To: design team. Subject: kick-off, 10 litre crop-spraying drone

Our dealers want a small battery-powered multirotor sprayer for orchards, terraces and wet fields that a tractor can't enter. They demonstrate it, sell it and repair it, so a damaged arm must be exchangeable with hand tools and no soldering. We plan 300 a year.

**Flight**
- Carry 10 litres (10 kg).
- Hover with a full tank for 0.16 h, on about 3.6 kW, from the 44.4 V packs that dealers already charge.
- Weigh no more than 18 kg with battery and empty tank; two people lift it.
- If one rotor stops with a full tank, land under control.
- Work in air of 40 °C, in drifting spray and dust.

**Spraying**
- Cover a strip at least 5 m wide with the nozzles 1.5 m above the crop.
- Empty the tank in under 5 minutes.
- The tank's outlet takes G1/4 fittings, which dealers stock.

**Transport and ground**
- Packed for the road, fit a space 1,000 mm square and 600 mm high. Packing and setting up need no tools.
- Stand safely, full, on a 20 degree bank.

**Money and means**
Works cost should stay below 2,800 euros without the battery. We have our own turning, milling, laser cutting, bending, welding and assembly. Regular suppliers offer castings, forgings, plastic and rubber mouldings, formed sheet, extrusions, composites, circuit boards, wiring and surface treatment. Motors, electronics and spray fittings can be bought.

Please come back with a layout, the load cases behind it, a process for each piece, and an honest list of what still needs testing.

The designer's answer:

**What the rotors must lift**

1. **Load cases.** At the limit the machine weighs 18 + 10 = 28 kg, or 275 N. I want twice that as thrust. My mass budget is 14.2 kg dry, so 24.2 kg at take-off.

2. **Six rotors.** Each gives 93 N at 5,350 rpm and 3 N m, 558 N in all: 2.0 times the limit weight. Four such rotors give 372 N, only 1.35 times, and a quadcopter falls when one stops. With six, the failed rotor's opposite can idle and the other four still hold 372 N against 275 N. Eight would add hinges and cost.

3. **Propellers and motors.** Rotors stand 700 mm from the centre and from each other, so 660 mm propellers pass with 40 mm between them. I reckon hover at 42 N and 1.4 N m a rotor at 3,600 rpm, against 1.5 N m rated; that lifts 25.7 kg, a little over the budget. A bought 66 x 15 mm outrunner set of 150 rpm per volt needs 36 V of speed voltage at 5,350 rpm, of the pack's 44.4 V; whether the rest covers the windings' drop and the pack's sag at 270 A has to be worked out. There is no reducer. Two 6900 bearings carry the shaft, a 30 N wave washer preloads them and a circlip takes the lift. Slots under the bell's roof draw air through the coils.

**Getting 1.4 m of arms into a 1 m space**

4. **Fold at 340 mm.** Folded 113 degrees sideways, the pods lie within a circle of about 890 mm. A hinge at the hub's edge, near 170 mm, leaves almost 1,100 mm. The blades fold too: at 297 mm they lie along the 360 mm outer arm. The undercarriage can stay fixed, since the top is at 526 mm.

5. **A union nut locks the arm.** Full thrust bends the joint by 93 N x 0.36 m = 33 N m. A plain sliding sleeve would need play to slide, and the arm would rattle. Here an M42 x 2 sleeve pulls fork and tongue face to face in five turns by hand; undone, it slides back. A rubber pellet drags on its bore against loosening. The pivot is a 6 mm shoulder screw, 12 mm beside the tube's axis, which leaves an 18 mm way for wires.

6. **Friction holds the folded arm.** Three nested disc springs give 1,980 N. At a friction of 0.2, two faces and a 4.85 mm radius, that is 3.8 N m. An outer arm of about 1 kg, centred 0.32 m out, needs 3.1 N m with the machine on its side.

7. **Aluminium tube, 30 x 1.2 mm.** All arm tubes weigh 0.94 kg. Carbon would save about 0.4 kg, but the mass limit doesn't need it and the cost aim does not favour it. At the hub clamp's edge the stress is 52.5 N m / 752 mm³ = 70 MPa. At the front stubs' aerial hole the notch makes it 3 x 39 N m / 752 mm³ = 156 MPa, under the 275 MPa yield.

8. **Hub as a sandwich.** Two 2.66 mm 6061 plates hold the arms between die-cast saddles. Arm bending becomes push in one plate and pull in the other. Each arm's power and signal leads have plugs inside the hub, so a dealer can draw an arm out whole. The two front arms also hold an aerial each, and a lead fixed to the receiver would tie them to the hub; these leads therefore end in coaxial plugs on top of the receiver, small enough to pass the platform's slots. They don't pass the stub's 5 mm aerial hole, so we crimp each plug on after its lead is drawn in; a spare front arm comes with aerial and plug fitted.

**Blades that must survive their own pull**

9. **Nylon with 30% glass.** At the controller's limit of 6,200 rpm each blade pulls an estimated 2.8 kN. The eye is 13 mm high: 2,800 / (2 x 5.7 x 13) = 19 MPa. The edge of its hole sees about 50 MPa; moist nylon breaks near 100 MPa, but fatigue and creep must still be worked out. It swings on a steel bush clamped between a milled hub and a flat strap, so the M5 screw can be tight while the blade stays free.

**Carrying liquid and battery on the centre line**

10. **Tank under the hub, battery in a well on top.** A 4.2 kg pack behind the tank would sit about 250 mm off centre and ask for 10 N m of constant trim. The HDPE tank rests on two cross tubes. At full thrust these carry about 365 N of tank, liquid, battery and pump: 19 N m each, or 86 MPa in 19.05 x 0.9 mm tube. Slotted rails hold the tank's top and allow for moulding shrinkage.

11. **Wide skids.** They stand 544 mm apart and 464 mm long. With the centre of mass an estimated 325 mm up, the shorter direction tips at about 35 degrees.

**Putting the spray where the air goes down**

12. **Four nozzles under the side and rear rotors.** The front stays clear of mist. The tips hang 185 mm below the arms on rods with a silicone joint that gives when it meets a branch. The outer nozzles are 1.4 m apart; 110 degree fans add 4.3 m at 1.5 m height. Four at 0.6 l/min and 3 bar use 2.4 l/min. That is 12 W of hydraulic power from a 45 W pump.

**Power and wiring**

13. **Supply.** A 12-cell, 16 Ah pack holds 710 Wh and can give 320 A; the peak is 270 A. Two leads a pole run as opposed pairs, so that their fields cancel at the compasses. A keyed anti-spark plug isolates the machine. A heavy-copper board feeds six 80 A controllers in the pods. Power and signal wires run inside each arm, with a slack coil beyond the fold.

14. **Hoses.** 12 mm hose joins tank, flow meter, pump and tee. 8 mm hose climbs the rear legs and 6 mm hose follows the arms through eyes in their collars.

**Making**

- Die cast A380: saddles (3,600 a year), motor mounts and pod trays (1,800 each). The volume pays for dies; the shapes need draft, even walls and machining only at fits and threads.
- Injection moulded: blades, hose clips, skid tees, cross forks. Thick roots are cored.
- Turned, some then milled: hinge halves, lock sleeves, motor carriers, bells, shafts, spacers, bushes, leg sockets, rod flanges. Bearing seats are cut in one chucking.
- Milled from flat bar: propeller hubs and arm collars.
- Laser cut, bent where needed: hub plates, platform, straps, canopy tabs, tank rails, battery plate.
- Sawn and drilled in jigs: arm, leg, skid and cross tubes, drop rods. The rods also get a turned groove. Crush sleeves are only sawn.
- Rotationally moulded: tank. Vacuum formed ASA: canopy and lower shell. At 300 a year both keep tooling cheap.
- Turned HDPE: filler neck, cap and outlet boss; neck and boss are spin welded on.
- Moulded rubber and silicone: foot caps and rod joints. Cut foam and rubber: seals, pads and foot sleeves.
- Bought: motor sets, bearings, controllers, electronics, battery, pump, nozzles, fittings and fasteners. The bare distribution board is ordered to our layout.

**Assembly and service**

1. Fit inserts, neck, outlet, pump and battery plate to the tank.
2. Build two side frames; close them on the cross tubes and tank.
3. Lay the lower plate, board and lower saddles in the shell.
4. Build each arm with motor, hinge and controller; push it through its grommet, plug in and clamp.
5. Close the upper plate and screw the hub to the leg sockets.
6. Fit electronics, canopy, drop rods and hoses, then propellers, battery and cap.

Six screws free the canopy. The battery slides out to the rear, and the strainer comes out with the outlet elbow.

**Check against the brief**

- 10 litres: met, to the tank's mark, with air space above.
- 0.16 h on 3.6 kW: to be tested. 6 x (1.4 N m x 377 rad/s + 60 W loss) = 3.5 kW before controller losses; 0.16 h at 3.6 kW uses 81% of the pack. At 16 kg dry the sum is already 3.6 kW, so weight must come off to make room for those losses.
- 18 kg dry: met on the 14.2 kg budget. The aluminium pieces may bring it to an estimated 16 kg; to be weighed.
- One rotor stopped: not met yet. Thrust suffices, but at the 28 kg limit the other four motors then need 1.4 N m x 69 N / 42 N = 2.3 N m each, above their 1.5 N m rating, so the landing must be short. As neighbouring rotors turn opposite ways, these four also cannot control heading and tilt independently. The flight controller must then give up heading, hold tilt and height, and land the machine turning; this needs a tethered test at full weight, and perhaps another controller.
- 40 °C, spray and dust: to be tested. The windings should warm by about 35 K in hover. Their cooling air carries the spray, so the coils need varnish and the 6900 bearings seals, neither specified yet.
- 5 m strip: 5.7 m by geometry; evenness to be tested, as only one of the four fans reaches each edge of a 5 m strip. Wider nozzle places or overlapping passes have to be settled first.
- Under 5 minutes: met, 4.2 minutes at 3 bar.
- G1/4 outlet: met, the welded boss has 12.5 mm of that thread.
- Packed size: met, about 890 mm across and 526 mm high, without tools.
- 20 degree bank: met by estimate, about 35 degrees; sloshing and grip on wet grass to be tested.
- Arm exchange: met on all six arms, with hand tools and plugs, the aerials' included; the lower clamp screws need a short key above the tank.
- Cost: not costed; a priced parts list must show it below 2,800 euros without the battery. Aluminium tube, formed covers and the rotationally moulded tank serve it.
- 300 a year: the processes above are chosen for it.

Weak spots:
- Hover uses 93% of rated motor torque. At 28 kg it would be 1.4 x 45.8 / 42 = 1.53 N m, above the rating; a take-off weight over 27.5 kg therefore needs a stronger motor.
- Hand tightening to 3 N m gives only about 0.45 kN in the lock, so its faces can ease apart already in hover, at 42 N x 0.36 m = 15 N m, and the sleeve then carries the bending. Wear needs a test. The sleeve's lip and thread are strong enough for the full 33 N m: as the joint tips about the edge of its faces, the sleeve pulls 33 N m / 29 mm = 1.1 kN, at most 20 N on each millimetre of its round. That bends the 3 mm lip at 20 x 2.25 / 1.5 = 30 MPa and shears the thread at about 4 MPa, while 6061-T6 yields at about 275 MPa. So that no arm comes loose in flight, the closed sleeve must get a hand-worked catch against turning back; it has to hold at whatever angle the sleeve closes, and clear the folded pods.
- The arms must be folded a little at a time all round, since each pod parks beside the next hinge.
- The main supply has no fuse beyond the pack's own protection, because a blown one would drop the machine. Each arm's outlet on the board must therefore get its own screwed-on fuse, which a dealer can change without soldering, so that a short there costs one rotor and not all six; its place on the board has to be found, and its rating matched to the peak current and the pack's cut-off.
- Nylon blades need a fatigue and overspeed test.

**Open points, not yet in the model that follows**

- Holding up release: sleeve catch, landing on the remaining rotors, arm fuses, motor voltage, motor sealing, blade fatigue and creep, spray pattern, costing.

design.py (build123d, millimetres) builds the pieces and their assembly, and ends with product, the parts list, where each made piece names the folder of its shop programs. Its other words: bodies: what moves as one, the first standing still; joins: how the copies of a body hold; joints: a tree, each at 0 in the pose drawn; stops: copies that meet at the end of a range; couples: gears, screws, belts and cables; cables: drawn only; order: each copy with the way it comes from, and how far; show: about six seconds of the product at work; carries: the load of its use; yearly: how many are made in a year; spec: the ratings, loads, sizes and flows of such a product; drives: what moves each axis; tools: tool points with their payload; balances: it walks, flies, swims or balances. Part 1 of 4:

FILE: design.py
"""Six-rotor crop spraying drone, 10 litres, with folding arms and propellers."""
import functools
from math import acos, atan, atan2, cos, degrees, hypot, pi, radians, sin, sqrt, tan

from build123d import *


# ---------------------------------------------------------------- main sizes
ARM_COUNT = 6
ARM_Z = 452  # arm axis above the floor
ROTOR_R = 700
HINGE_R = 340
SPRAY_ARMS = (0, 1, 2, 3)  # the side and the rear arms carry nozzles
ROTOR_TURN = (0, -2, 8, 0, 0, 0)
TUBE_D, TUBE_WALL = 30, 1.2
SHEET, THICK_SHEET, PLATE_T = 1.52, 1.9, 2.66
CLEAR = {3: 3.4, 4: 4.5, 5: 5.5, 6: 6.6}  # clearance holes
PITCH = {3: 0.5, 4: 0.7, 5: 0.8, 6: 1}
SPACER_BORE, SPACER_D = 3.2, 6  # M3 round spacers
CLINCH_HOLE, CLINCH_D, CLINCH_H = 4.2, 6.3, 1.5  # M3 self-clinching nuts and standoffs
RIVET_D, RIVET_HOLE, RIVET_HEAD, RIVET_GRIP = 4, 4.1, 8.4, 3.4  # blind rivets, ISO 15977
LEAD = 0.5  # lead-in chamfer

# ---------------------------------------------------------------- hub covers
HUB_SIDES, HUB_HALF, HUB_CORNER = 12, 149, 22
HUB_Z, SEAM_Z, SEAM_GAP = 425, 477, 0.4
FOAM_T, FOAM_GAP = 3, 2  # closed-cell foam seals, squeezed by a third
RIM_Z, SEAL_W = SEAM_Z + SEAM_GAP - FOAM_GAP, 8
SKIN, SKIN_DRAFT, SHELL_EDGE = 1.8, 3, 3.3
SKIRT_H, SHOULDER_SLOPE, CANOPY_EDGE = 3, 25, 4
CROWN_HALF, CROWN_R, CROWN_CORNER, CROWN_DRAFT = 98, 142, 30, 17
CROWN_TOP, CROWN_SPHERE = 524, 360
SEAT_D, SEAT_X, SEAT_Y, SEAT_TOP, SEAT_DRAFT = 44, 48, -55, 526, 8
ARM_HOLE, LEAD_HOLE = 40, 12
RELIEF_HOLE, RELIEF_FLATS, RELIEF_HEAD = 12.7, 11.4, (15.7, 6.6)  # strain relief bushings of the main leads
TAB_W, TAB_Z, TAB_END, TAB_LIP = 16, 442, 7, 22
SEAL_WASHER_D, SEAL_WASHER_T, SEAL_SQUEEZE = 6, 0.5, 0.1  # a rubber washer under each canopy screw
LAMP_D, LAMP_X, LAMP_Z = 12, 22, 460  # status lamp in the tail
LEAD_X, LEAD_Y, LEAD_D = 19, 10, 6  # a second main lead of the other pole hangs behind each
LEAD_HOLES = [(x, y) for y in (-LEAD_Y, LEAD_Y) for x in (-LEAD_X, LEAD_X)]
GROMMET_AT = (74, 42)

# ---------------------------------------------------------------- hub frame
FLOOR_Z = HUB_Z + SKIN
LOWER_TOP = FLOOR_Z + PLATE_T
SADDLE_H = ARM_Z - LOWER_TOP
UPPER_Z = ARM_Z + SADDLE_H
UPPER_TOP = UPPER_Z + PLATE_T
LOWER_HALF, UPPER_HALF, UPPER_WAIST, UPPER_EAR, UPPER_OPENING = 141.5, 139, 104, 28, 62
WINDOW_R, WINDOW_D = 113, 24
SADDLE_R, SADDLE_L, SADDLE_WALL, SADDLE_GAP = 113, 46, 2, 0.4
SADDLE_HOLES = [(x, y) for x in (-17, 17) for y in (-19.5, 19.5)]
SADDLE_BOSS, SADDLE_RIB, SADDLE_TAPS, CAST_DRAFT = 6.5, 2.8, (13, 8.5), 1.5
STUB_START, AERIAL_R, AERIAL_D = 88, 278, 5
BOARD_HALF, BOARD_T, BOARD_STANDOFF, BOARD_SCREW_R, BOARD_HOLE = 58, 2, 16, 58, 3.2
BOARD_Z = FLOOR_Z + BOARD_STANDOFF
SOCKET_PIN_R, SOCKET_PINS, SOCKET_PIN_HOLE, LEAD_PAD_HOLE = 44, 7.2, 2.7, 4.4
AUX_Y = 42
PLATFORM_W, PLATFORM_STANDOFF, PLATFORM_SCREWS, PLATFORM_SLOT = 122, 8, 108, (40, 14, 47)
PLATFORM_Z = UPPER_Z + PLATFORM_STANDOFF

# ---------------------------------------------------------------- folding joint (z along the arm, 0 at the joint)
# The sleeve is a union nut: its lip bears behind the tongue's head and its thread (M42x2) draws the fork's face against the tongue's
LOCK_D, LOCK_PITCH, LOCK_THREAD, LOCK_RELIEF, THREAD_END = 42, 2, 11, 3.5, 10
HEAD_D, HEAD_L = 39.5, 14
SLEEVE_D, SLEEVE_L, SLEEVE_LIP, SLEEVE_TRAVEL = 47, 27, 3, 26
SLEEVE_Z = -HEAD_L - SLEEVE_LIP
FLUTE_COUNT, FLUTE_D, FLUTE_R, FLUTE_FROM = 16, 6.35, 25.8, 6
PELLET_D, PELLET_Z, PELLET_PROUD = 4, -9, 0.4  # a rubber pellet drags on the sleeve's bore and keeps it from shaking loose
PELLET_SINK = 8  # the squeezed pellet bulges into this countersink
RAMP_D, RAMP_L = 41.4, 2  # a cone leads the sleeve's bore over the pellet
COLLAR_BORE, SOCKET_BORE, SOCKET_FLOOR = 34, 30.2, 15
SOCKET_D = COLLAR_BORE - 0.1
WIRE_BORE, WIRE_X, WIRE_CHAMFER = 18, -4.5, 0.8  # the way for the wires passes beside the pivot
PIN_X, PIN_D, PIN_L, PIN_HEAD, PIN_THREAD, PIN_NECK, PIN_TIP = 12, 6, 10, 10, 5, 2.4, 9.5  # shoulder screw, ISO 7379
KNUCKLE_REACH, KNUCKLE_SIDE, KNUCKLE_CHAMFER, NOTCH_SIDE, NOTCH_DEPTH, NOTCH_CUTTER = 6.5, 5.5, 1.5, 3.2, 11.7, 6.35
# The pivot's head presses three nested disc springs (1980 N) on the tongue, and the tongue on a friction disc: 3.8 N m keep the folded arm
DISC_D, DISC_BORE, FRICTION_T, SPRING_T, SPRING_CONE, SPRING_COUNT = 12.5, 6.2, 0.8, 0.7, 0.075, 3
TONGUE_LOW, TONGUE_HIGH = -2.5, 3.5
PIN_SEAT = TONGUE_HIGH + SPRING_COUNT * SPRING_T + SPRING_CONE
SLOT_LOW, SLOT_HIGH, PIN_FLOOR = TONGUE_LOW - FRICTION_T, 6.1, -5.3  # the shoulder stays clear of its floor, so that wear can be taken up
TONGUE_L, FORK_L, FORK_RIVET, SLIT, SLIT_L = 55, 41, 21, 2, 14
SLIT_END = FORK_L - SLIT_L + SLIT / 2
TONGUE_RIVET = SLEEVE_Z - SLEEVE_TRAVEL - RIVET_HEAD / 2  # the rivets' heads stop the sleeve
FOLD_ANGLE = 180 - 2 * degrees(atan((HEAD_D / 2 - PIN_X) / NOTCH_DEPTH))
COLLAR_D, COLLAR_H, COLLAR_L, COLLAR_LUG, COLLAR_FILLET = 40, 64, 14, 12, 3.5
COLLAR_SCREW, EYE_D, EYE_DROP = 26, 8, 26.5
COLLAR_Z = FORK_L - COLLAR_L

# ---------------------------------------------------------------- motor pod (z up from the arm axis, x outward)
POD_D, POD_WALL, DECK_Z, TRAY_Z, POD_BOTTOM = 78, 2.2, 6, -14.5, -17.5
NECK_W, NECK_Z, CHANNEL_W = 32, -11, 24
CLAMP_D, CLAMP_FROM, CLAMP_TO, TUBE_STOP, CLAMP_GAP = 34.4, -89, -43, -45.5, FOAM_GAP / 2
CLAMP_SCREWS = [(x, y) for x in (-76, -66) for y in (-20.5, 20.5)]
LUG_HALF, LUG_UP, LUG_DOWN = 24.5, 5, -7
HOOP_X, HOOP_D, HOOP_T = (-81, -71, -61), 38.4, 3  # hoops carry the pull of the clamp screws, done up to 0.6 N m, round the tube
POD_RIVET = -53  # sets the rotor upright and keeps the pod on its tube
LENS_X, LENS_D, LENS_H, LENS_STEM = -32, 15, 6.5, 5
POD_SCREWS = [(28, -13), (28, 13)]
POD_BOSS, FIN_T, FIN_PITCH, GATE_LAND = 7, 2, 7, 2.6
ROD_SCREW_X = 13.5
PILOT_D, MOTOR_SCREW_R = 26, 17
PHASE_R, PHASE_ANGLES, PHASE_HOLE_D, PHASE_D = 25.5, (115, 137.5, 160), 6, 3.6  # 14 AWG
ESC_D, ESC_FLAT, ESC_H, ESC_SEAT, ESC_SCREWS = 67, 21.5, 11.3, -4.5, [(0, -28.5), (0, 28.5)]  # the controller hangs under the deck
GAP_PAD = (36, 40, 1.5)  # leads the controller's heat into the finned tray

# ---------------------------------------------------------------- motor
BEARING_BORE, BEARING_D, BEARING_W = 10, 22, 6  # 6900
BEARING_Z, BEARING_SEAT, SHAFT_SEAT = (4, 22), 21.985, 9.99  # 22 N7; the shaft, 10 g6, slides in, and a wave washer preloads both bearings
BEARING_SPACER_L = BEARING_Z[1] - BEARING_Z[0] - BEARING_W - 0.2
CARRIER_FLANGE, CARRIER_FLANGE_Z, CARRIER_SHOULDER, CARRIER_BORE = 41, 10, 30, 19.5
STATOR_D, STATOR_BORE, STATOR_Z, STATOR_H, STATOR_TEETH = 66, 27, 13, 15, 24
CARRIER_TOP = BEARING_Z[1] + BEARING_W
BELL_D, BELL_BORE, BELL_FROM, BELL_TOP, BELL_ROOF = 77, 73, 9.5, 35, 33
BELL_SHOULDER, BELL_PAD_D, BELL_PAD_Z = 68, 34, 28.8
# Vanes under the roof draw air in below the skirt and up between the coils: 60 W of loss in hover warm the winding by about 35 K
FAN_COUNT, FAN_H, FAN_CUTTER, FAN_R = 12, 4, 20, 42
MAGNET_BORE = 66.8
SHAFT_END, SHAFT_HEAD_D, SHAFT_HEAD_H, SHAFT_PRESS = 1.5, 14, 2, 0.03
GROOVE_D, GROOVE_W, GROOVE_Z = 9.6, 1.1, 3  # DIN 471, 10 x 1

# ---------------------------------------------------------------- propeller (hub along x, z from the bell's top)
PIVOT_R, HUB_W, HUB_WAIST, HUB_WAIST_L, HUB_FILLET = 33, 20, 12, 29, 3.5
HUB_FOOT_L, HUB_FOOT_W, HUB_FOOT_H, HUB_RELIEF = 36, 27, 4, 1.5
HUB_RECESS, HUB_SEAT, STRAP_T = 2.5, 9.5, 2.28
HUB_SCREWS = [(x, y) for x in (-8, 8) for y in (-10, 10)]
STRAP_SCREWS, STRAP_TAP = [(-9, 0), (9, 0)], 7
BUSH_D, BUSH_SEAT, ROOT_HOLE, PIVOT_HOLE = 12, 1.5, 12.2, 5.2  # each blade swings on a steel bush that an M5 screw clamps between hub and strap
ROOT_T, ROOT_R, WASHER_T, WAVE_H = 6, 11.8, 1, 0.6
# 2.8 kN at 6200 rpm are 19 MPa in the eye and about 50 at the edge of its hole; nylon needs a higher eye than carbon
EYE_H, EYE_END, LEG_END, POCKET_W, POCKET_R, POCKET_END, WEB_T = 13, 5, 17, 15, 7.8, 20.5, 2.5
BUSH_L = BUSH_SEAT + WASHER_T + EYE_H + WAVE_H
HUB_H = HUB_SEAT - BUSH_SEAT + BUSH_L
# station, leading edge, trailing edge, height of each, thickness, land at the edges
BLADE_ROWS = [(21, 12.5, -12.5, 0, 0, 6, 6), (31, 13.5, -16, 1, -1.4, 5.9, 3.8), (48, 15, -25, 3.2, -6, 5.1, 1.4),
              (80, 18, -36, 4.6, -11.5, 4.2, 1), (130, 17, -32, 4.6, -7.5, 3.6, 1), (190, 14, -26, 4.6, -2.6, 2.9, 1),
              (250, 11, -19, 4.6, 1.2, 2.2, 1), (285, 7, -14, 4.5, 2.7, 1.6, 1), (297, -2, -11, 4.1, 3.4, 1.2, 1)]
BLADE_STATIONS, BLADE_CAMBER, BLADE_DRAFT = 22, 0.02, 0.6

# ---------------------------------------------------------------- undercarriage
LEG_D, LEG_WALL, LEG_ANGLE, LEG_Y = 19.05, 0.9, 21.5, 60
SKID_X, SKID_L, CROSS_Z = 272, 464, 129
FOOT_D, FOOT_BORE, FOOT_L, CAP_L, CAP_FLOOR = 32, 18, 104, 14, 3
SKID_Z = FOOT_D / 2
FITTING_D, FITTING_BORE, MOULD_DRAFT = 24, 19.3, 0.5
TEE_RING_D, TEE_L, TEE_H, TEE_FLOOR, TEE_CORE, TEE_BOLT = 24.4, 34, 42, 12, 16, 28
FORK_CHEEK, FORK_ROOT, FORK_FLOOR, FORK_SLEEVE, FORK_SCREW = 14, 15.5, 18, 38, 26
MOUNT_D, MOUNT_BORE, MOUNT_SEAT, MOUNT_CONE, MOUNT_L, MOUNT_BOLT = 34, 19.2, 17, (14, 26), 46, 35
MOUNT_SCREWS = [(8, -8), (8, 8), (-10, 0)]
MOUNT_BOSS, MOUNT_BOSS_H = 28.6, 2  # passes through the shell, so that the leg screws clamp metal on metal
CRUSH_D, CRUSH_HOLE = 6.35, 6.4  # where no socket surrounds a leg, its bolt clamps through a sleeve
CLIP_W, CLIP_T, CLIP_WRAP, CLIP_GRIP = 14, 1.5, 250, 0.15
ARM_CLIP_EYE, LEG_CLIP_EYE = 20, 17


def leg_x(z):
    return SKID_X - (z - SKID_Z) * tan(radians(LEG_ANGLE))


def up_leg(z):
    """Length along a leg from the skid's axis to that height."""
    return (z - SKID_Z) / cos(radians(LEG_ANGLE))


# ---------------------------------------------------------------- tank
TANK_WALL, TANK_EDGE, TANK_TOP, TANK_DRAFT = 2.5, 7, 345, 2
TANK_BOTTOM = CROSS_Z + LEG_D / 2
# height, half width, front, rear, corner radius
TANK_ROWS = [(TANK_BOTTOM, 34, -72, 100, 18), (143, 57, -88, 122, 32), (158, 80, -106, 142, 42), (180, 96, -123, 150, 46),
             (207, 107, -138, 153, 48), (237, 114, -150, 154, 48), (296, 183, -215, 156, 44), (TANK_TOP, 181, -213, 154, 42)]
TANK_PARTING = TANK_ROWS[-2][0]
RECESS_X, RECESS_HALF = 126, 88  # the legs pass here
WELL_HALF, WELL_FRONT, WELL_Z = 90, -112, 312  # battery well
STRAP_Y, STRAP_W, STRAP_GROOVE = (-40, 60), 25, 3
STEP_Y, STEP_Z = 76, 184  # seat of the pump
PIMPLE_D, PIMPLE_Y, PIMPLE_Z = 20, -201, 274
MARK_Z, MARK_W, MARK_H = 302, 60, 0.3  # ten litres reach to the upper edge of this mark
FILLER_Y, FILLER_HOLE, FILLER_BORE, FILLER_FLANGE = -164, 66, 60, 78
FILLER_D, FILLER_PITCH, FILLER_H = 72, 3, 22
LID_D, LID_H, LID_ROOF, LID_SCALLOPS, LID_SCALLOP_D = 82, 21, 3, 12, 12.7
OUTLET_HOLE, OUTLET_D, OUTLET_H, OUTLET_THREAD, OUTLET_PITCH = 20, 30, 10, 13.16, 1.337  # G1/4
RAIL_INSERTS = [(x, y) for x in (-108, 108) for y in (-30, 30)]
PLATE_INSERTS = [(x, y) for x in (-80, 80) for y in (-70, 95)]
PUMP_Y = 112
PUMP_INSERTS = [(x, PUMP_Y + y) for x in (-20, 35) for y in (-27, 27)]
INSERT_SIZE = {4: 9, 6: 12}  # blind knurled inserts, as long as wide; what is screwed down bears on their faces
PLATE_HOLE, RAIL_SLOT, EAR_SLOT = 5.5, 3, 5  # play for the tank's shrinkage; by the ears' slots it always stands on the cross tubes
RAIL_FROM, RAIL_EAR, RAIL_TO, RAIL_H, RAIL_BOLT_Z = 97, 123, 151, 28, 362
BATTERY_W, BATTERY_L, BATTERY_H, BATTERY_Y = 150, 190, 66, 10
BATTERY_PLATE_W, BATTERY_PLATE_REAR, LIP_H = 172, 112, 22
PAD_W, PAD_L, PAD_T, PAD_X = 12, 140, 1.5, 66  # the pack lies on two rubber strips, and against a third on the lip
LIP_Y = BATTERY_Y - BATTERY_L / 2 - PAD_T
BATTERY_PLATE_TOP = WELL_Z + THICK_SHEET
BATTERY_Z = BATTERY_PLATE_TOP + PAD_T

# ---------------------------------------------------------------- spray gear
ROD_FLANGE_D, ROD_FLANGE_T, ROD_NECK_D, ROD_NECK_H, SPIGOT_L = 34, 5.5, 20, 9, 16
JOINT_D, JOINT_L, JOINT_BORE = 21, 46, 11.4
BARB_Z, BARB_W, BARB_D = (-8, -35), 5, 11.7  # the stretched joint sinks into a groove on spigot and rod, whose edge holds it
ROD_D, ROD_WALL, ROD_FROM, ROD_TO, ROD_SCREW = 12.7, 1.2, -50, -140, 7
NOZZLE_TIP, NOZZLE_INLET_X = -185, -20
UNION_AT, UNION_SLOPE, UNION_L, HOSE_BEND = (-50, 0, -43), 32, 30, 30
COLLET_GRIP = 0.04
PUMP_Z, PUMP_OUTLET, PUMP_INLET = 148, (-104, 18, -10), (-42, 44, -5)
HOSE_TEE_X, HOSE_TEE_OFF, HOSE_TEE_REACH, SPLIT_DROP, SPLIT_OFF = -142, 17.4, 22, 30, 18.6
HOSE_TEE_ROLL, HOSE_TEE_RISE = 40, 20  # the tee lies low behind the cross tube and looks up to the pump, so that the 12 mm hose bends wide

UP, DOWN = (Align.CENTER, Align.CENTER, Align.MIN), (Align.CENTER, Align.CENTER, Align.MAX)
CUT = Mode.SUBTRACT


# ================================================================ features
def polar(r, angle):
    return r * cos(radians(angle)), r * sin(radians(angle))


def turn(point, angle):
    c, s = polar(1, angle)
    return point[0] * c - point[1] * s, point[0] * s + point[1] * c


def spin(profile, mode=Mode.ADD, at=Location()):
    """Revolves a half section of (diameter, z) about z."""
    with BuildPart() as round_body:
        with BuildSketch(Plane.XZ):
            Polygon(*[(d / 2, z) for d, z in profile], align=None)
        revolve(axis=Axis.Z)
    add(round_body.part.moved(at), mode=mode)


def rod(d, start, way, length, mode=Mode.ADD):
    with Locations(Plane(start, z_dir=way)):
        Cylinder(d / 2, length, align=UP, mode=mode)


def holes(d, spots, z0=-600, z1=600):
    with Locations(*[(x, y, z0) for x, y in spots]):
        Cylinder(d / 2, z1 - z0, align=UP, mode=CUT)


def cross_hole(d, at, way):
    with Locations(Plane(at, z_dir=way)):
        Cylinder(d / 2, 80, mode=CUT)


def tapped(size, at, way, depth):
    """A blind tapped hole with its run-out and drill point."""
    core, deep = size - PITCH[size], depth + 3 * PITCH[size]
    spin([(0, -9), (size, -9), (size, depth), (core, depth), (core, deep), (0, deep + 0.3 * core)], CUT, Plane(at, z_dir=way).location)


def block(x0, x1, y0, y1, z0, z1, mode=Mode.ADD):
    with Locations((x0, y0, z0)):
        Box(x1 - x0, y1 - y0, z1 - z0, align=(Align.MIN,) * 3, mode=mode)


def post(d, spots, z0, z1, draft=CAST_DRAFT):
    """Bosses that are d across at their free end z1."""
    for x, y in spots:
        spin([(0, z0), (d + 2 * abs(z1 - z0) * tan(radians(draft)), z0), (d, z1), (0, z1)], at=Pos(x, y))


def rounded_outline(x0, x1, y0, y1, r, z):
    with BuildSketch(Plane.XY.offset(z)) as outline:
        with Locations(((x0 + x1) / 2, (y0 + y1) / 2)):
            RectangleRounded(x1 - x0, y1 - y0, r)
    return outline.sketch.face()


def drafted(x0, x1, y0, y1, r, z0, z1, draft):
    """A block with round corners that narrows from z0 to z1."""
    k = abs(z1 - z0) * tan(radians(draft))
    return Solid.make_loft([rounded_outline(x0, x1, y0, y1, r, z0).outer_wire(), rounded_outline(x0 + k, x1 - k, y0 + k, y1 - k, r, z1).outer_wire()], ruled=True)


def flatted(d, flats):
    with BuildSketch() as outline:
        Circle(d / 2)
        Rectangle(d + 1, flats, mode=Mode.INTERSECT)
    return outline.sketch


def level(shape, z):
    """The edges that lie at that height."""
    return [e for e in shape.edges() if all(abs((e @ t).Z - z) < 1e-3 for t in (0, 0.5, 1))]


def eased(rows, at):
    """The row at a place between the given ones, on curves that never overshoot them."""
    rates = [[(v - u) / (b[0] - a[0]) for u, v in zip(a, b)] for a, b in zip(rows, rows[1:])]
    slopes = [rates[0], *([2 * p * q / (p + q) if p * q > 0 else 0 for p, q in zip(a, b)] for a, b in zip(rates, rates[1:])), rates[-1]]
    k = max(0, min(len(rows) - 2, sum(r[0] <= at for r in rows) - 1))
    h = rows[k + 1][0] - rows[k][0]
    t = (at - rows[k][0]) / h
    return [(1 + 2 * t) * (1 - t) ** 2 * a + t * (1 - t) ** 2 * h * p + t * t * (3 - 2 * t) * b + t * t * (t - 1) * h * q
            for a, b, p, q in zip(rows[k], rows[k + 1], slopes[k], slopes[k + 1])]


# ================================================================ hub
ARM_ANGLES = [360 / ARM_COUNT * k for k in range(ARM_COUNT)]
FACE_ANGLES = [a + 180 / ARM_COUNT for a in ARM_ANGLES]
SADDLE_CLEAR, SADDLE_TAPPED = [[(x, y) for x, y in SADDLE_HOLES if side * x * y > 0] for side in (-1, 1)]  # a saddle turned over takes the other one's screws
UPPER_BOLTS, LOWER_BOLTS = [[turn((SADDLE_R + x, y), a) for a in ARM_ANGLES for x, y in pair] for pair in (SADDLE_CLEAR, SADDLE_TAPPED)]
LEG_SPOTS = [(side * leg_x(HUB_Z), end * LEG_Y) for side in (1, -1) for end in (-1, 1)]
LEG_SCREWS = [(u + (x if u > 0 else -x), v + y) for u, v in LEG_SPOTS for x, y in MOUNT_SCREWS]
BOARD_SCREWS = [polar(BOARD_SCREW_R, a) for a in FACE_ANGLES if a % 90]
PLATFORM_POSTS = [(x * PLATFORM_SCREWS / 2, y * PLATFORM_SCREWS / 2) for x in (-1, 1) for y in (-1, 1)]
SOCKET_PADS = [turn((SOCKET_PIN_R, s * SOCKET_PINS / 2), a) for a in ARM_ANGLES for s in (-1, 1)]


def hub_outline(half, corner, z):
    with BuildSketch(Plane.XY.offset(z)) as outline:
        RegularPolygon(half, HUB_SIDES, major_radius=False, rotation=180 / HUB_SIDES)
        fillet(outline.vertices(), corner)
    return outline.sketch.face()


def wall_at(z, inset=0):
    return HUB_HALF - abs(SEAM_Z - z) * tan(radians(SKIN_DRAFT)) - inset / cos(radians(SKIN_DRAFT))


def on_wall(angle, z, inset=0, aside=0):
    """A place on the lower shell's wall: z points outward, x upward."""
    return Rot(0, 0, angle) * Plane((wall_at(z, inset), aside, z), x_dir=(sin(radians(SKIN_DRAFT)), 0, cos(radians(SKIN_DRAFT))),
                                    z_dir=(cos(radians(SKIN_DRAFT)), 0, -sin(radians(SKIN_DRAFT)))).location


SHELL_WALL_HOLES = [*[(ARM_HOLE, on_wall(a, ARM_Z)) for a in ARM_ANGLES], *[(CLEAR[3], on_wall(a, TAB_Z)) for a in FACE_ANGLES],
                    (LAMP_D, on_wall(90, LAMP_Z, aside=LAMP_X))]
SHELL_FLOOR_HOLES = [(8, LOWER_BOLTS), (MOUNT_BOSS + 0.4, LEG_SPOTS), (17, LEAD_HOLES), (LEAD_HOLE, [GROMMET_AT])]


def shell_body(inset, past=0):
    with BuildPart() as tub:
        loft([hub_outline(wall_at(HUB_Z + inset, inset), HUB_CORNER - inset, HUB_Z + inset),
              hub_outline(wall_at(SEAM_Z, inset) + past * tan(radians(SKIN_DRAFT)), HUB_CORNER - inset, SEAM_Z + past)], ruled=True)
        fillet(level(tub.part, HUB_Z + inset), SHELL_EDGE - inset)
    return tub.part


def make_lower_shell():
    with BuildPart() as shell:
        add(shell_body(0, past=RIM_Z - SEAM_Z))
        add(shell_body(SKIN, past=1), mode=CUT)
        for d, place in SHELL_WALL_HOLES:
            with Locations(place):
                Cylinder(d / 2, 2 * SKIN + 2, mode=CUT)
        for d, spots in SHELL_FLOOR_HOLES:
            holes(d, spots, HUB_Z - 1, FLOOR_Z + 1)
    return shell.part


def crease(inset):
    """Half width and height where the canopy's skirt turns into its shoulder."""
    slope, lean = tan(radians(SHOULDER_SLOPE)), tan(radians(SKIN_DRAFT))
    drop = inset * (1 / cos(radians(SHOULDER_SLOPE)) - slope / cos(radians(SKIN_DRAFT))) / (1 - slope * lean)
    return wall_at(SEAM_Z + SKIRT_H - drop, inset), SEAM_Z + SKIRT_H - drop


def canopy_body(inset, past=0):
    half, z = crease(inset)
    base, rise, lean = SEAM_Z + SKIRT_H, 30, tan(radians(CROWN_DRAFT))
    with BuildPart() as shoulder:
        loft([hub_outline(wall_at(SEAM_Z, inset) + past * tan(radians(SKIN_DRAFT)), HUB_CORNER - inset, SEAM_Z - past), hub_outline(half, HUB_CORNER - inset, z),
              hub_outline(half - rise / tan(radians(SHOULDER_SLOPE)), HUB_CORNER - inset, z + rise)], ruled=True)
        fillet(level(shoulder.part, z), CANOPY_EDGE - inset)
    with BuildPart() as crown:
        side = inset / cos(radians(CROWN_DRAFT))
        high = CROWN_TOP + 1 - base
        spin([(0, base), (2 * (CROWN_R - side), base), (2 * (CROWN_R - side - high * lean), base + high), (0, base + high)])
        with BuildSketch(Plane.XZ):
            Polygon((side - CROWN_HALF, base), (CROWN_HALF - side, base), (CROWN_HALF - side - high * lean, base + high), (side + high * lean - CROWN_HALF, base + high), align=None)
        extrude(amount=HUB_HALF, both=True, mode=Mode.INTERSECT)
        fillet([e for e in crown.edges() if abs((e @ 0).Z - (e @ 1).Z) > 1 and abs((e @ 0.5).Y) > 1], CROWN_CORNER - inset)
        with Locations((0, 0, CROWN_TOP - CROWN_SPHERE)):
            Sphere(CROWN_SPHERE - inset, rotation=(90, 0, 0), align=None, mode=Mode.INTERSECT)
        fillet([e for e in crown.edges() if min((e @ t).Z for t in (0, 0.5, 1)) > base + 5 and max(hypot((e @ t).X, (e @ t).Y) for t in (0.4, 0.6)) > 80], CANOPY_EDGE - inset)
    with BuildPart() as seat:
        top = SEAT_D - 2 * inset * (1 - sin(radians(SEAT_DRAFT))) / cos(radians(SEAT_DRAFT))
        post(top, [(0, 0)], SEAT_TOP - 24, SEAT_TOP - inset, SEAT_DRAFT)
        fillet(level(seat.part, SEAT_TOP - inset), 3 - inset)
    with BuildPart() as body:
        add(shoulder.part)
        add(crown.part)
        with Locations((-SEAT_X, SEAT_Y), (SEAT_X, SEAT_Y)):
            add(seat.part)
    return body.part


def make_canopy():
    with BuildPart() as canopy:
        add(canopy_body(0, past=-SEAM_GAP))
        add(canopy_body(SKIN, past=1), mode=CUT)
    return canopy.part


def make_canopy_seal():  # the canopy's tabs pass through its slots
    with BuildPart() as seal:
        with BuildSketch():
            add(hub_outline(HUB_HALF, HUB_CORNER, 0))
            add(hub_outline(HUB_HALF - SEAL_W, HUB_CORNER - SEAL_W, 0), mode=CUT)
            with PolarLocations(HUB_HALF - SKIN - 1.5, ARM_COUNT, FACE_ANGLES[0]):
                SlotCenterToCenter(TAB_W, 3, rotation=90, mode=CUT)
        extrude(amount=FOAM_T)
    return seal.part


TAB_BEND = 90 + SKIN_DRAFT - SHOULDER_SLOPE
TAB_RISE = (crease(SKIN)[1] - TAB_Z) / cos(radians(SKIN_DRAFT)) - 2 * SHEET * tan(radians(TAB_BEND / 2)) - 0.3  # room for the glue


def make_canopy_tab():
    with BuildPart() as tab:
        with BuildSketch(Plane.XZ):
            with BuildLine():
                bend = JernArc((TAB_RISE, 0), (1, 0), 2 * SHEET, TAB_BEND)
                lip = PolarLine(bend @ 1, TAB_LIP, TAB_BEND)
                inner = JernArc((TAB_RISE, SHEET), (1, 0), SHEET, TAB_BEND)
                back = PolarLine(inner @ 1, TAB_LIP, TAB_BEND)
                Line(lip @ 1, back @ 1)
                Polyline((TAB_RISE, 0), (-TAB_END, 0), (-TAB_END, SHEET), (TAB_RISE, SHEET))
            make_face()
        extrude(amount=TAB_W / 2, both=True)
        holes(CLINCH_HOLE, [(0, 0)])
    return tab.part


def make_lower_plate():
    with BuildPart() as plate:
        extrude(hub_outline(LOWER_HALF, HUB_CORNER, 0), PLATE_T)
        holes(CLEAR[3], LOWER_BOLTS)
        holes(CLINCH_HOLE, BOARD_SCREWS)
        holes(CLEAR[4], LEG_SCREWS)
        holes(LEAD_HOLE + 6, [GROMMET_AT])  # room for the lip of the shell's grommet
        with BuildSketch():
            with Locations(*LEAD_HOLES):
                add(flatted(RELIEF_HOLE, RELIEF_FLATS))
        extrude(amount=PLATE_T, mode=CUT)
        holes(WINDOW_D, [polar(r, a) for a in ARM_ANGLES for r in (WINDOW_R, WINDOW_R - 40)])
    return plate.part


def make_upper_plate():
    with BuildPart() as plate:
        with BuildSketch() as star:
            ear = [(UPPER_HALF, -UPPER_EAR), (UPPER_HALF, UPPER_EAR), (UPPER_WAIST, UPPER_EAR + 8)]
            Polygon(*[turn(p, a) for a in ARM_ANGLES for p in [(ear[2][0], -ear[2][1]), *ear]], align=None)
            fillet(star.vertices(), 6)
            Circle(UPPER_OPENING, mode=CUT)
        extrude(amount=PLATE_T)
        holes(CLEAR[3], LOWER_BOLTS + [polar(SADDLE_R, a) for a in ARM_ANGLES])
        holes(7, UPPER_BOLTS)  # the arms stay clamped when this plate is off
        holes(CLINCH_HOLE, PLATFORM_POSTS)
    return plate.part


def half_barrel(d, x0, x1, z0, side, mode=Mode.ADD):
    """Half a cylinder along x on one side of z0, with drafted ends."""
    lean = d / 2 * tan(radians(CAST_DRAFT))
    with BuildPart() as barrel:
        rod(d, (x0, 0, 0), (1, 0, 0), x1 - x0)
        with BuildSketch(Plane.XZ):
            Polygon((x0, z0), (x1, z0), (x1 - lean, side * (d / 2 + 0.1)), (x0 + lean, side * (d / 2 + 0.1)), align=None)
        extrude(amount=d, both=True, mode=Mode.INTERSECT)
    add(barrel.part, mode=mode)


def make_arm_saddle(cast=False):
    with BuildPart() as saddle:
        half_barrel(TUBE_D + 2 * SADDLE_WALL, -SADDLE_L / 2, SADDLE_L / 2, SADDLE_GAP, 1)
        post(SADDLE_BOSS, SADDLE_HOLES + [(0, 0)], SADDLE_GAP, SADDLE_H)
        add(drafted(-SADDLE_L / 2, SADDLE_L / 2, SADDLE_HOLES[0][1], SADDLE_HOLES[1][1], 0.5, SADDLE_GAP, SADDLE_GAP + SADDLE_WALL, CAST_DRAFT))
        for x, y in SADDLE_HOLES[1::2]:
            add(drafted(x - SADDLE_RIB / 2, x + SADDLE_RIB / 2, -y, y, 0.5, SADDLE_GAP, SADDLE_H - 3, CAST_DRAFT))
        cross_hole(TUBE_D, (0, 0, 0), (1, 0, 0))
        if not cast:
            holes(CLEAR[3], SADDLE_CLEAR)
            holes(3 - PITCH[3], SADDLE_TAPPED)
            holes(3, SADDLE_TAPPED, SADDLE_GAP, SADDLE_GAP + SADDLE_TAPS[0])
            holes(3, SADDLE_TAPPED + [(0, 0)], SADDLE_H - SADDLE_TAPS[1], SADDLE_H)
    return saddle.part


def make_board():
    with BuildPart() as board:
        with BuildSketch():
            RegularPolygon(BOARD_HALF, ARM_COUNT, major_radius=False, rotation=FACE_ANGLES[0])
        extrude(amount=BOARD_T)
        holes(BOARD_HOLE, BOARD_SCREWS)
        holes(SOCKET_PIN_HOLE, SOCKET_PADS)
        holes(LEAD_PAD_HOLE, LEAD_HOLES)
    return board.part


def make_platform():
    with BuildPart() as platform:
        with BuildSketch():
            RectangleRounded(PLATFORM_W, PLATFORM_W, 7)
            with Locations((-PLATFORM_SLOT[2], 0), (PLATFORM_SLOT[2], 0)):
                SlotOverall(*PLATFORM_SLOT[:2], rotation=90, mode=CUT)
        extrude(amount=SHEET)
        holes(CLEAR[3], PLATFORM_POSTS)
    return platform.part


# ================================================================ arms
STUB_L = HINGE_R - SOCKET_FLOOR - STUB_START
OUTER_START = HINGE_R + SOCKET_FLOOR
OUTER_L = ROTOR_R + TUBE_STOP - OUTER_START
LEG_START = TEE_FLOOR
LEG_L = up_leg(HUB_Z) - MOUNT_SEAT - LEG_START
CROSS_L = 2 * (leg_x(CROSS_Z) - FORK_FLOOR)
SKID_TUBE_L = SKID_L - 2 * CAP_FLOOR
X, Y = (1, 0, 0), (0, 1, 0)
# diameter, wall, length, and holes as (diameter, place, direction, through both walls)
TUBES = {
    "stub": (TUBE_D, TUBE_WALL, STUB_L, [(RIVET_HOLE, HINGE_R + TONGUE_RIVET - STUB_START, X, True), (3.2, SADDLE_R - STUB_START, Y, False), (AERIAL_D, AERIAL_R - STUB_START, (0, -1, 0), False)]),
    "outer": (TUBE_D, TUBE_WALL, OUTER_L, [(RIVET_HOLE, FORK_RIVET - SOCKET_FLOOR, X, True), (RIVET_HOLE, ROTOR_R + POD_RIVET - OUTER_START, Y, False)]),
    "leg": (LEG_D, LEG_WALL, LEG_L, [(CLEAR[4], TEE_BOLT - LEG_START, X, True), *[(CRUSH_HOLE, up_leg(z) - LEG_START, Y, True) for z in (CROSS_Z, RAIL_BOLT_Z)],
                                     (CLEAR[4], up_leg(HUB_Z) - MOUNT_BOLT - LEG_START, Y, True)]),
    "crush": (CRUSH_D, LEG_WALL, LEG_D, []),
    "cross": (LEG_D, LEG_WALL, CROSS_L, [(CLEAR[4], s, X, True) for s in (FORK_SCREW - FORK_FLOOR, CROSS_L - FORK_SCREW + FORK_FLOOR)]),
    "skid": (LEG_D, LEG_WALL, SKID_TUBE_L, [(CLEAR[4], SKID_TUBE_L / 2 + s * LEG_Y, X, True) for s in (-1, 1)]),
    "rod": (ROD_D, ROD_WALL, ROD_FROM - ROD_TO, [(2.3, ROD_SCREW, Y, False)]),
    "foot": (FOOT_D, (FOOT_D - FOOT_BORE) / 2, FOOT_L, [])}


def cut_tube(name):
    d, wall, length, drilled = TUBES[name]
    with BuildPart() as tube:
        with BuildSketch():
            Circle(d / 2)
            Circle(d / 2 - wall, mode=CUT)
        extrude(amount=length)
        for size, z, way, both in drilled:
            cross_hole(size, (0, 0, z), way) if both else rod(size, (0, 0, z), way, d, CUT)
    return tube.part


def make_stub():
    return cut_tube("stub")


def make_outer_tube():
    return cut_tube("outer")


def make_leg():
    return cut_tube("leg")


def make_cross_tube():
    return cut_tube("cross")


def make_skid():
    return cut_tube("skid")


def make_crush_sleeve():
    return cut_tube("crush")


def barb_groove(z):
    spin([(BARB_D, z - BARB_W / 2), (JOINT_D, z - BARB_W / 2), (JOINT_D, z + BARB_W / 2), (BARB_D, z + BARB_W / 2)], CUT)


SPIGOT_GROOVE_Z, ROD_GROOVE_Z = BARB_Z[0] - ROD_NECK_H, POD_BOTTOM - ROD_NECK_H + BARB_Z[1] - ROD_TO


def make_drop_rod():
    with BuildPart() as drop:
        add(cut_tube("rod"))
        barb_groove(ROD_GROOVE_Z)
    return drop.part


def make_foot_sleeve():
    return cut_tube("foot")


THREAD_CHAMFER = (LOCK_D - HEAD_D) / 2
FORK_OUTSIDE = [(HEAD_D - 4, -KNUCKLE_REACH), (HEAD_D, 2 - KNUCKLE_REACH), (HEAD_D, 0), (LOCK_D, THREAD_CHAMFER), (LOCK_D, THREAD_END - THREAD_CHAMFER), (HEAD_D, THREAD_END),
                (HEAD_D, SOCKET_FLOOR), (SOCKET_D, SOCKET_FLOOR), (SOCKET_D, FORK_L - LEAD), (SOCKET_D - 2 * LEAD, FORK_L)]
FORK_INSIDE = [(SOCKET_BORE + 2 * LEAD, FORK_L), (SOCKET_BORE, FORK_L - LEAD), (SOCKET_BORE, SOCKET_FLOOR), (0, SOCKET_FLOOR), (0, -KNUCKLE_REACH)]
TONGUE_OUTSIDE = [(HEAD_D - 4, KNUCKLE_REACH), (HEAD_D, KNUCKLE_REACH - 2), (HEAD_D, LEAD - HEAD_L), (HEAD_D - 2 * LEAD, -HEAD_L),
                  (SOCKET_D, -HEAD_L), (SOCKET_D, LEAD - TONGUE_L), (SOCKET_D - 2 * LEAD, -TONGUE_L)]
TONGUE_INSIDE = [(SOCKET_BORE + 2 * LEAD, -TONGUE_L), (SOCKET_BORE, LEAD - TONGUE_L), (SOCKET_BORE, -SOCKET_FLOOR), (0, -SOCKET_FLOOR), (0, KNUCKLE_REACH)]


def knuckle_end(side):
    """Face of the joint and way for the wires of the hinge half that lies on that side of it; no edge that a wire meets is sharp."""
    tip, rim = -side * KNUCKLE_REACH, WIRE_BORE + 2 * WIRE_CHAMFER
    with BuildSketch(Plane.XZ) as waste:
        Polygon((-LOCK_D, 0), (KNUCKLE_SIDE, 0), (KNUCKLE_SIDE, tip + side * KNUCKLE_CHAMFER), (KNUCKLE_SIDE + KNUCKLE_CHAMFER, tip), (-LOCK_D, tip), align=None)
    extrude(waste.sketch, LOCK_D, both=True, mode=CUT)
    spin([(d, side * z) for d, z in ((0, 0), (rim, 0), (WIRE_BORE, WIRE_CHAMFER), (WIRE_BORE, SOCKET_FLOOR - WIRE_CHAMFER), (rim, SOCKET_FLOOR), (0, SOCKET_FLOOR))], CUT, Pos(WIRE_X))


def make_hinge_fork():
    with BuildPart() as fork:
        spin(FORK_OUTSIDE + FORK_INSIDE)
        knuckle_end(1)
        block(0, LOCK_D, SLOT_LOW, SLOT_HIGH, -LOCK_D, NOTCH_DEPTH, CUT)
        block(-SLIT / 2, SLIT / 2, 0, LOCK_D, SLIT_END, FORK_L, CUT)
        rod(SLIT, (0, 0, SLIT_END), Y, LOCK_D, CUT)
        for d, y in ((PIN_HEAD + 0.1, 0), (PIN_D + 0.1, PIN_FLOOR), (PIN_THREAD, -LOCK_D / 2)):
            rod(d, (PIN_X, y, 0), Y, LOCK_D, CUT)
        cross_hole(RIVET_HOLE, (0, 0, FORK_RIVET), X)
    return fork.part


def make_hinge_tongue():
    with BuildPart() as tongue:
        spin(TONGUE_OUTSIDE + TONGUE_INSIDE)
        knuckle_end(-1)
        for flank, side in ((TONGUE_HIGH, 1), (TONGUE_LOW, -1)):  # room for the fork's ears, run out into the way for the wires
            block(NOTCH_SIDE, LOCK_D, *sorted((flank, side * LOCK_D)), -NOTCH_DEPTH, LOCK_D, CUT)
            holes(NOTCH_CUTTER, [(NOTCH_SIDE, flank + side * NOTCH_CUTTER / 2)], -NOTCH_DEPTH, LOCK_D)
        cross_hole(DISC_BORE, (PIN_X, 0, 0), Y)
        with Locations(Plane((-HEAD_D / 2, 0, PELLET_Z), z_dir=(-1, 0, 0))):
            CounterSinkHole(PELLET_D / 2, PELLET_SINK / 2, PELLET_D, counter_sink_angle=90)
        cross_hole(RIVET_HOLE, (0, 0, TONGUE_RIVET), X)
    return tongue.part


LIP_BORE, RELIEF_TO = SOCKET_D + 0.2, SLEEVE_L - LOCK_THREAD
RELIEF_FROM = RELIEF_TO - LOCK_RELIEF
SLEEVE_OUTSIDE = [(SLEEVE_D - 2, SLEEVE_L), (SLEEVE_D, SLEEVE_L - 1), (SLEEVE_D, 1), (SLEEVE_D - 2, 0)]
SLEEVE_INSIDE = [(LIP_BORE + 2 * LEAD, 0), (LIP_BORE, LEAD), (LIP_BORE, SLEEVE_LIP - LEAD), (LIP_BORE + 2 * LEAD, SLEEVE_LIP), (HEAD_D + 0.1, SLEEVE_LIP),
                 (HEAD_D + 0.1, RELIEF_FROM - RAMP_L), (RAMP_D, RELIEF_FROM), (LOCK_D + 0.4, RELIEF_FROM), (LOCK_D + 0.4, RELIEF_TO), (LOCK_D, RELIEF_TO), (LOCK_D, SLEEVE_L)]


def make_lock_sleeve():
    with BuildPart() as sleeve:
        spin(SLEEVE_OUTSIDE + SLEEVE_INSIDE)
        holes(FLUTE_D, [polar(FLUTE_R, 360 * (k + 0.5) / FLUTE_COUNT) for k in range(FLUTE_COUNT)], FLUTE_FROM, SLEEVE_L + 1)
    return sleeve.part


def collar_outline():
    with BuildSketch() as outline:
        Circle(COLLAR_D / 2)
        RectangleRounded(COLLAR_LUG, COLLAR_H, 2)
        fillet([v for v in outline.vertices() if abs(hypot(v.X, v.Y) - COLLAR_D / 2) < 1e-3 and abs(v.Y) > 1], COLLAR_FILLET)
    return outline.sketch


def make_arm_collar():
    with BuildPart() as collar:
        extrude(collar_outline(), COLLAR_L)
        holes(COLLAR_BORE, [(0, 0)])
        holes(EYE_D, [(0, -EYE_DROP)])
        block(-SLIT / 2, SLIT / 2, 0, COLLAR_H, 0, COLLAR_L, CUT)
        cross_hole(4, (0, COLLAR_SCREW, COLLAR_L / 2), X)
        rod(CLEAR[4], (0, COLLAR_SCREW, COLLAR_L / 2), X, COLLAR_LUG, CUT)
    return collar.part


# ================================================================ motor pod
MOTOR_SCREWS = [polar(MOTOR_SCREW_R, 45 + 90 * k) for k in range(4)]
ROD_SCREWS = [(-ROD_SCREW_X, 0), (ROD_SCREW_X, 0)]
PHASE_HOLES = [polar(PHASE_R, a) for a in PHASE_ANGLES]


def hoop(x, side, lug):
    """A rib round half the clamp that runs out on both lugs."""
    foot, r = LUG_HALF - 1, HOOP_D / 2
    y, z = polar(r, degrees(atan2(abs(lug), foot) + acos(r / hypot(foot, lug))))
    with BuildPart() as rib:
        with BuildSketch(Plane.YZ.offset(x)):
            with BuildLine():
                Polyline((y, side * z), (foot, lug), (foot, 0), (-foot, 0), (-foot, lug), (-y, side * z))
                ThreePointArc((-y, side * z), (0, side * r), (y, side * z))
            make_face()
        extrude(amount=HOOP_T, both=True)
        add(drafted(x - HOOP_T / 2, x + HOOP_T / 2, -HOOP_D, HOOP_D, 0.5, 0, side * (r + 1), CAST_DRAFT), mode=Mode.INTERSECT)
    return rib.part


def pod_half(side, depth, lug):
    """Bowl, neck, half clamp and lugs of the upper (1) or lower (-1) casting."""
    lean, room = tan(radians(CAST_DRAFT)), depth - side * POD_WALL
    edge = 1 if side > 0 else 3
    inside = POD_D - 2 * POD_WALL
    spin([(0, 0), (POD_D, 0), (POD_D - 2 * lean * (abs(depth) - edge), depth - side * edge), (POD_D - 2 * lean * abs(depth) - 2 * edge, depth), (0, depth)])
    add(drafted(TUBE_STOP - 1, -POD_D / 4, -NECK_W / 2, NECK_W / 2, 2, 0, depth if side > 0 else NECK_Z, CAST_DRAFT))
    half_barrel(CLAMP_D, CLAMP_FROM, CLAMP_TO, 0, side)
    add(drafted(HOOP_X[0] - HOOP_T, HOOP_X[-1] + HOOP_T, -LUG_HALF, LUG_HALF, 2, 0, lug, CAST_DRAFT))
    add([hoop(x, side, lug) for x in HOOP_X])
    add(drafted(POD_D / 2 - 2, POD_D / 2 + 0.05, -6, 6, 0.3, 0, side * GATE_LAND, CAST_DRAFT))  # the gate is trimmed on this land
    block(CLAMP_FROM - 1, POD_D, -POD_D, POD_D, -CLAMP_GAP, CLAMP_GAP, CUT)
    half_barrel(TUBE_D, CLAMP_FROM - 5, TUBE_STOP + 0.4, -side, side, CUT)
    spin([(0, 0), (inside, 0), (inside - 4 * lean * (abs(room) - edge), room - side * edge), (inside - 4 * lean * abs(room) - 1.6 * edge, room), (0, room)], CUT)
    add(drafted(TUBE_STOP - 8, -POD_D / 4, -CHANNEL_W / 2, CHANNEL_W / 2, 2, 0, room if side > 0 else NECK_Z + POD_WALL, 2 * CAST_DRAFT), mode=CUT)


def make_motor_mount(cast=False):
    with BuildPart() as mount:
        pod_half(1, DECK_Z, LUG_UP)
        post(POD_BOSS, POD_SCREWS + ESC_SCREWS, DECK_Z - 1, CLAMP_GAP, 2 * CAST_DRAFT)
        if not cast:
            holes(PILOT_D, [(0, 0)])
            holes(CLEAR[3], MOTOR_SCREWS + CLAMP_SCREWS)
            holes(PHASE_HOLE_D, PHASE_HOLES)
            holes(3, POD_SCREWS + ESC_SCREWS)
            holes(RIVET_HOLE, [(POD_RIVET, 0)])
    return mount.part


def make_pod_tray(cast=False):
    with BuildPart() as tray:
        pod_half(-1, TRAY_Z, LUG_DOWN)
        post(POD_BOSS - 1, POD_SCREWS, TRAY_Z + 1, -CLAMP_GAP, 2 * CAST_DRAFT)
        post(POD_BOSS, ROD_SCREWS, TRAY_Z + 1, POD_BOTTOM)
        post(LENS_STEM + 4, [(LENS_X, 0)], TRAY_Z + POD_WALL - 0.2, POD_BOTTOM)
        for k in range(-4, 5):
            reach = sqrt(33 ** 2 - (k * FIN_PITCH) ** 2)
            add(drafted(-reach, min(reach, 23), k * FIN_PITCH - FIN_T / 2, k * FIN_PITCH + FIN_T / 2, 0.6, TRAY_Z + 1, POD_BOTTOM, 2 * CAST_DRAFT))
        if not cast:
            holes(CLEAR[3], POD_SCREWS)
            holes(3, CLAMP_SCREWS + ROD_SCREWS)
            holes(LENS_STEM, [(LENS_X, 0)])
    return tray.part


def make_pod_gasket():  # two spacers in its ears set its squeeze
    with BuildPart() as gasket:
        with BuildSketch():
            Circle(POD_D / 2 - 0.1)
            Rectangle(-TUBE_STOP, NECK_W - 0.2, align=(Align.MAX, Align.CENTER))
            Circle(POD_D / 2 - POD_WALL - 2, mode=CUT)
            Rectangle(POD_D, CHANNEL_W, align=(Align.MAX, Align.CENTER), mode=CUT)
            with Locations(*POD_SCREWS):
                Circle(SPACER_D / 2 + 3)
        extrude(amount=FOAM_T)
        holes(SPACER_D, POD_SCREWS)
    return gasket.part


CARRIER_OUTSIDE = [(PILOT_D - 0.7, BEARING_Z[0]), (PILOT_D - 0.1, BEARING_Z[0] + 0.3), (PILOT_D - 0.1, DECK_Z), (CARRIER_FLANGE, DECK_Z), (CARRIER_FLANGE, CARRIER_FLANGE_Z), (CARRIER_SHOULDER, CARRIER_FLANGE_Z),
                   (CARRIER_SHOULDER, STATOR_Z), (STATOR_BORE - 0.05, STATOR_Z), (STATOR_BORE - 0.05, CARRIER_TOP - LEAD), (STATOR_BORE - 0.05 - 2 * LEAD, CARRIER_TOP)]

CARRIER_INSIDE = [(BEARING_D + 0.6, CARRIER_TOP), (BEARING_SEAT, CARRIER_TOP - 0.3), (BEARING_SEAT, BEARING_Z[1]), (CARRIER_BORE, BEARING_Z[1]),
                  (CARRIER_BORE, BEARING_Z[0] + BEARING_W), (BEARING_SEAT, BEARING_Z[0] + BEARING_W), (BEARING_SEAT, BEARING_Z[0] + 0.3), (BEARING_D + 0.6, BEARING_Z[0])]


def make_stator_carrier():
    with BuildPart() as carrier:
        spin(CARRIER_OUTSIDE + CARRIER_INSIDE)
        holes(3, MOTOR_SCREWS)
    return carrier.part


def make_bearing_spacer():  # backs the upper inner ring while the shaft goes in, and is short by more than both bearings' play, which leaves them the preload
    return make_ring(ROD_D - 2 * ROD_WALL, ROD_D, 0, BEARING_SPACER_L)


BELL_OUTSIDE = [(BELL_D - 2, BELL_TOP), (BELL_D, BELL_TOP - 1), (BELL_D, BELL_FROM)]
BELL_INSIDE = [(BELL_BORE + 2 * LEAD, BELL_FROM), (BELL_BORE, BELL_FROM + LEAD), (BELL_BORE, STATOR_Z + STATOR_H), (BELL_SHOULDER, STATOR_Z + STATOR_H), (BELL_SHOULDER, BELL_ROOF),
               (BELL_PAD_D, BELL_ROOF), (BELL_PAD_D, BELL_PAD_Z), (BEARING_BORE, BELL_PAD_Z), (BEARING_BORE, BELL_TOP - 0.5), (BEARING_BORE + 1, BELL_TOP)]


def make_motor_bell():
    with BuildPart() as bell:
        spin(BELL_OUTSIDE + BELL_INSIDE)
        holes(FAN_CUTTER, [polar(FAN_R, 360 * k / FAN_COUNT) for k in range(FAN_COUNT)], BELL_ROOF - FAN_H, BELL_ROOF)  # the vanes stand between these slots
        holes(3, HUB_SCREWS)
    return bell.part


SHAFT_OUTSIDE = [(BEARING_BORE - 2 * LEAD, SHAFT_END), (SHAFT_SEAT, SHAFT_END + LEAD), (SHAFT_SEAT, GROOVE_Z), (GROOVE_D, GROOVE_Z), (GROOVE_D, GROOVE_Z + GROOVE_W), (SHAFT_SEAT, GROOVE_Z + GROOVE_W),
                 (SHAFT_SEAT, BELL_PAD_Z), (BEARING_BORE + SHAFT_PRESS, BELL_PAD_Z + LEAD), (BEARING_BORE + SHAFT_PRESS, BELL_TOP), (SHAFT_HEAD_D - 0.05, BELL_TOP), (SHAFT_HEAD_D - 0.05, BELL_TOP + SHAFT_HEAD_H - LEAD), (SHAFT_HEAD_D - 0.05 - 2 * LEAD, BELL_TOP + SHAFT_HEAD_H)]


def make_motor_shaft():
    with BuildPart() as shaft:
        spin([(0, SHAFT_END), *SHAFT_OUTSIDE, (0, BELL_TOP + SHAFT_HEAD_H)])
    return shaft.part


# ================================================================ propeller
PIVOTS = [(-PIVOT_R, 0), (PIVOT_R, 0)]
HUB_STOP = PIVOT_R - BLADE_ROWS[0][1]


def hub_outline_sketch(waist):
    """The propeller hub from above: with its foot, or with the waist above the foot."""
    with BuildSketch() as outline:
        SlotCenterToCenter(2 * PIVOT_R, HUB_W)
        if waist:
            with Locations((0, HUB_WAIST / 2 + HUB_W / 2), (0, -HUB_WAIST / 2 - HUB_W / 2)):
                RectangleRounded(HUB_WAIST_L, HUB_W, HUB_FILLET, mode=CUT)
        else:
            for turned in (0, 180):
                Trapezoid(HUB_FOOT_L - 3 + HUB_W, HUB_FOOT_W / 2, 45, rotation=turned, align=(Align.CENTER, Align.MIN))
            fillet(outline.vertices().filter_by(lambda v: abs(v.X) < HUB_FOOT_L / 2), HUB_FILLET)
    return outline.sketch


def make_propeller_hub():
    with BuildPart() as hub:
        extrude(hub_outline_sketch(False), HUB_FOOT_H)
        extrude(hub_outline_sketch(True), HUB_H)
        for side in (-1, 1):
            block(*sorted((side * HUB_STOP, side * 2 * PIVOT_R)), -HUB_W, HUB_W, HUB_SEAT, HUB_H, CUT)
            block(*sorted((side * HUB_FOOT_L / 2, side * 2 * PIVOT_R)), -HUB_W, HUB_W, 0, HUB_RELIEF, CUT)
        holes(SHAFT_HEAD_D, [(0, 0)], 0, HUB_RECESS)
        holes(CLEAR[3], HUB_SCREWS)
        holes(5, PIVOTS)
        holes(BUSH_D, PIVOTS, HUB_SEAT - BUSH_SEAT, HUB_SEAT)
        for x, y in STRAP_SCREWS:
            tapped(3, (x, y, HUB_H), (0, 0, -1), STRAP_TAP)
    return hub.part


def make_propeller_strap():
    with BuildPart() as strap:
        extrude(hub_outline_sketch(True), STRAP_T)  # the waist lets a key reach the hub screws
        holes(PIVOT_HOLE, PIVOTS)
        holes(CLEAR[3], STRAP_SCREWS)
    return strap.part


BUSH_OUTSIDE = [(BUSH_D - 0.65, 0), (BUSH_D - 0.05, 0.3), (BUSH_D - 0.05, BUSH_L - 0.3), (BUSH_D - 0.65, BUSH_L)]


def make_pivot_bush():
    with BuildPart() as bush:
        spin(BUSH_OUTSIDE + [(PIVOT_HOLE, BUSH_L), (PIVOT_HOLE, 0)])
    return bush.part


def blade_lines(hand):
    """For each station the upper, the mean and the lower line of the aerofoil, from the leading edge back."""
    first, last = BLADE_ROWS[0][0], BLADE_ROWS[-1][0]
    for k in range(BLADE_STATIONS):
        t = k / (BLADE_STATIONS - 1)
        x, y0, y1, z0, z1, thick, land = eased(BLADE_ROWS, first + (last - first) * (0.6 * t + 0.4 * sin(t * pi / 2) ** 2))
        camber = BLADE_CAMBER * (y0 - y1) * (ROOT_T - land) / ROOT_T
        yield [[Vector(x, hand * (y0 + (y1 - y0) * u), z0 + (z1 - z0) * u + 4 * camber * u * (1 - u) + side * (land + (thick - land) * sin(pi * u ** 0.65)) / 2)
                for u in (0, 0.1, 0.25, 0.45, 0.7, 1)] for side in (1, 0, -1)]


def root_outline(z):
    """The gate is trimmed on the flat at its end."""
    neck, half = BLADE_ROWS[0][:2]
    lean = abs(z) * tan(radians(BLADE_DRAFT))
    r, flat = ROOT_R - lean, ROOT_R - lean - 0.3
    with BuildLine(Plane.XY.offset(z)) as outline:
        Polyline((0, r), (neck, half - lean), (neck, lean - half), (0, -r))
        land = Line((-flat, -sqrt(r ** 2 - flat ** 2)), (-flat, sqrt(r ** 2 - flat ** 2)))
        RadiusArc((0, -r), land @ 0, r)
        RadiusArc(land @ 1, (0, r), r)
    return outline.wire()


def root_wedge(start, knee, end, thick):
    """Seen from the side: so thick from start to knee, and as thick as the neck from end on."""
    upper = [(start, thick / 2), (knee, thick / 2), (end, ROOT_T / 2), (BLADE_ROWS[0][0], ROOT_T / 2)]
    with BuildSketch(Plane.XZ) as wedge:
        Polygon(*[(x, -z) for x, z in upper], *upper[::-1], align=None)
    return wedge.sketch
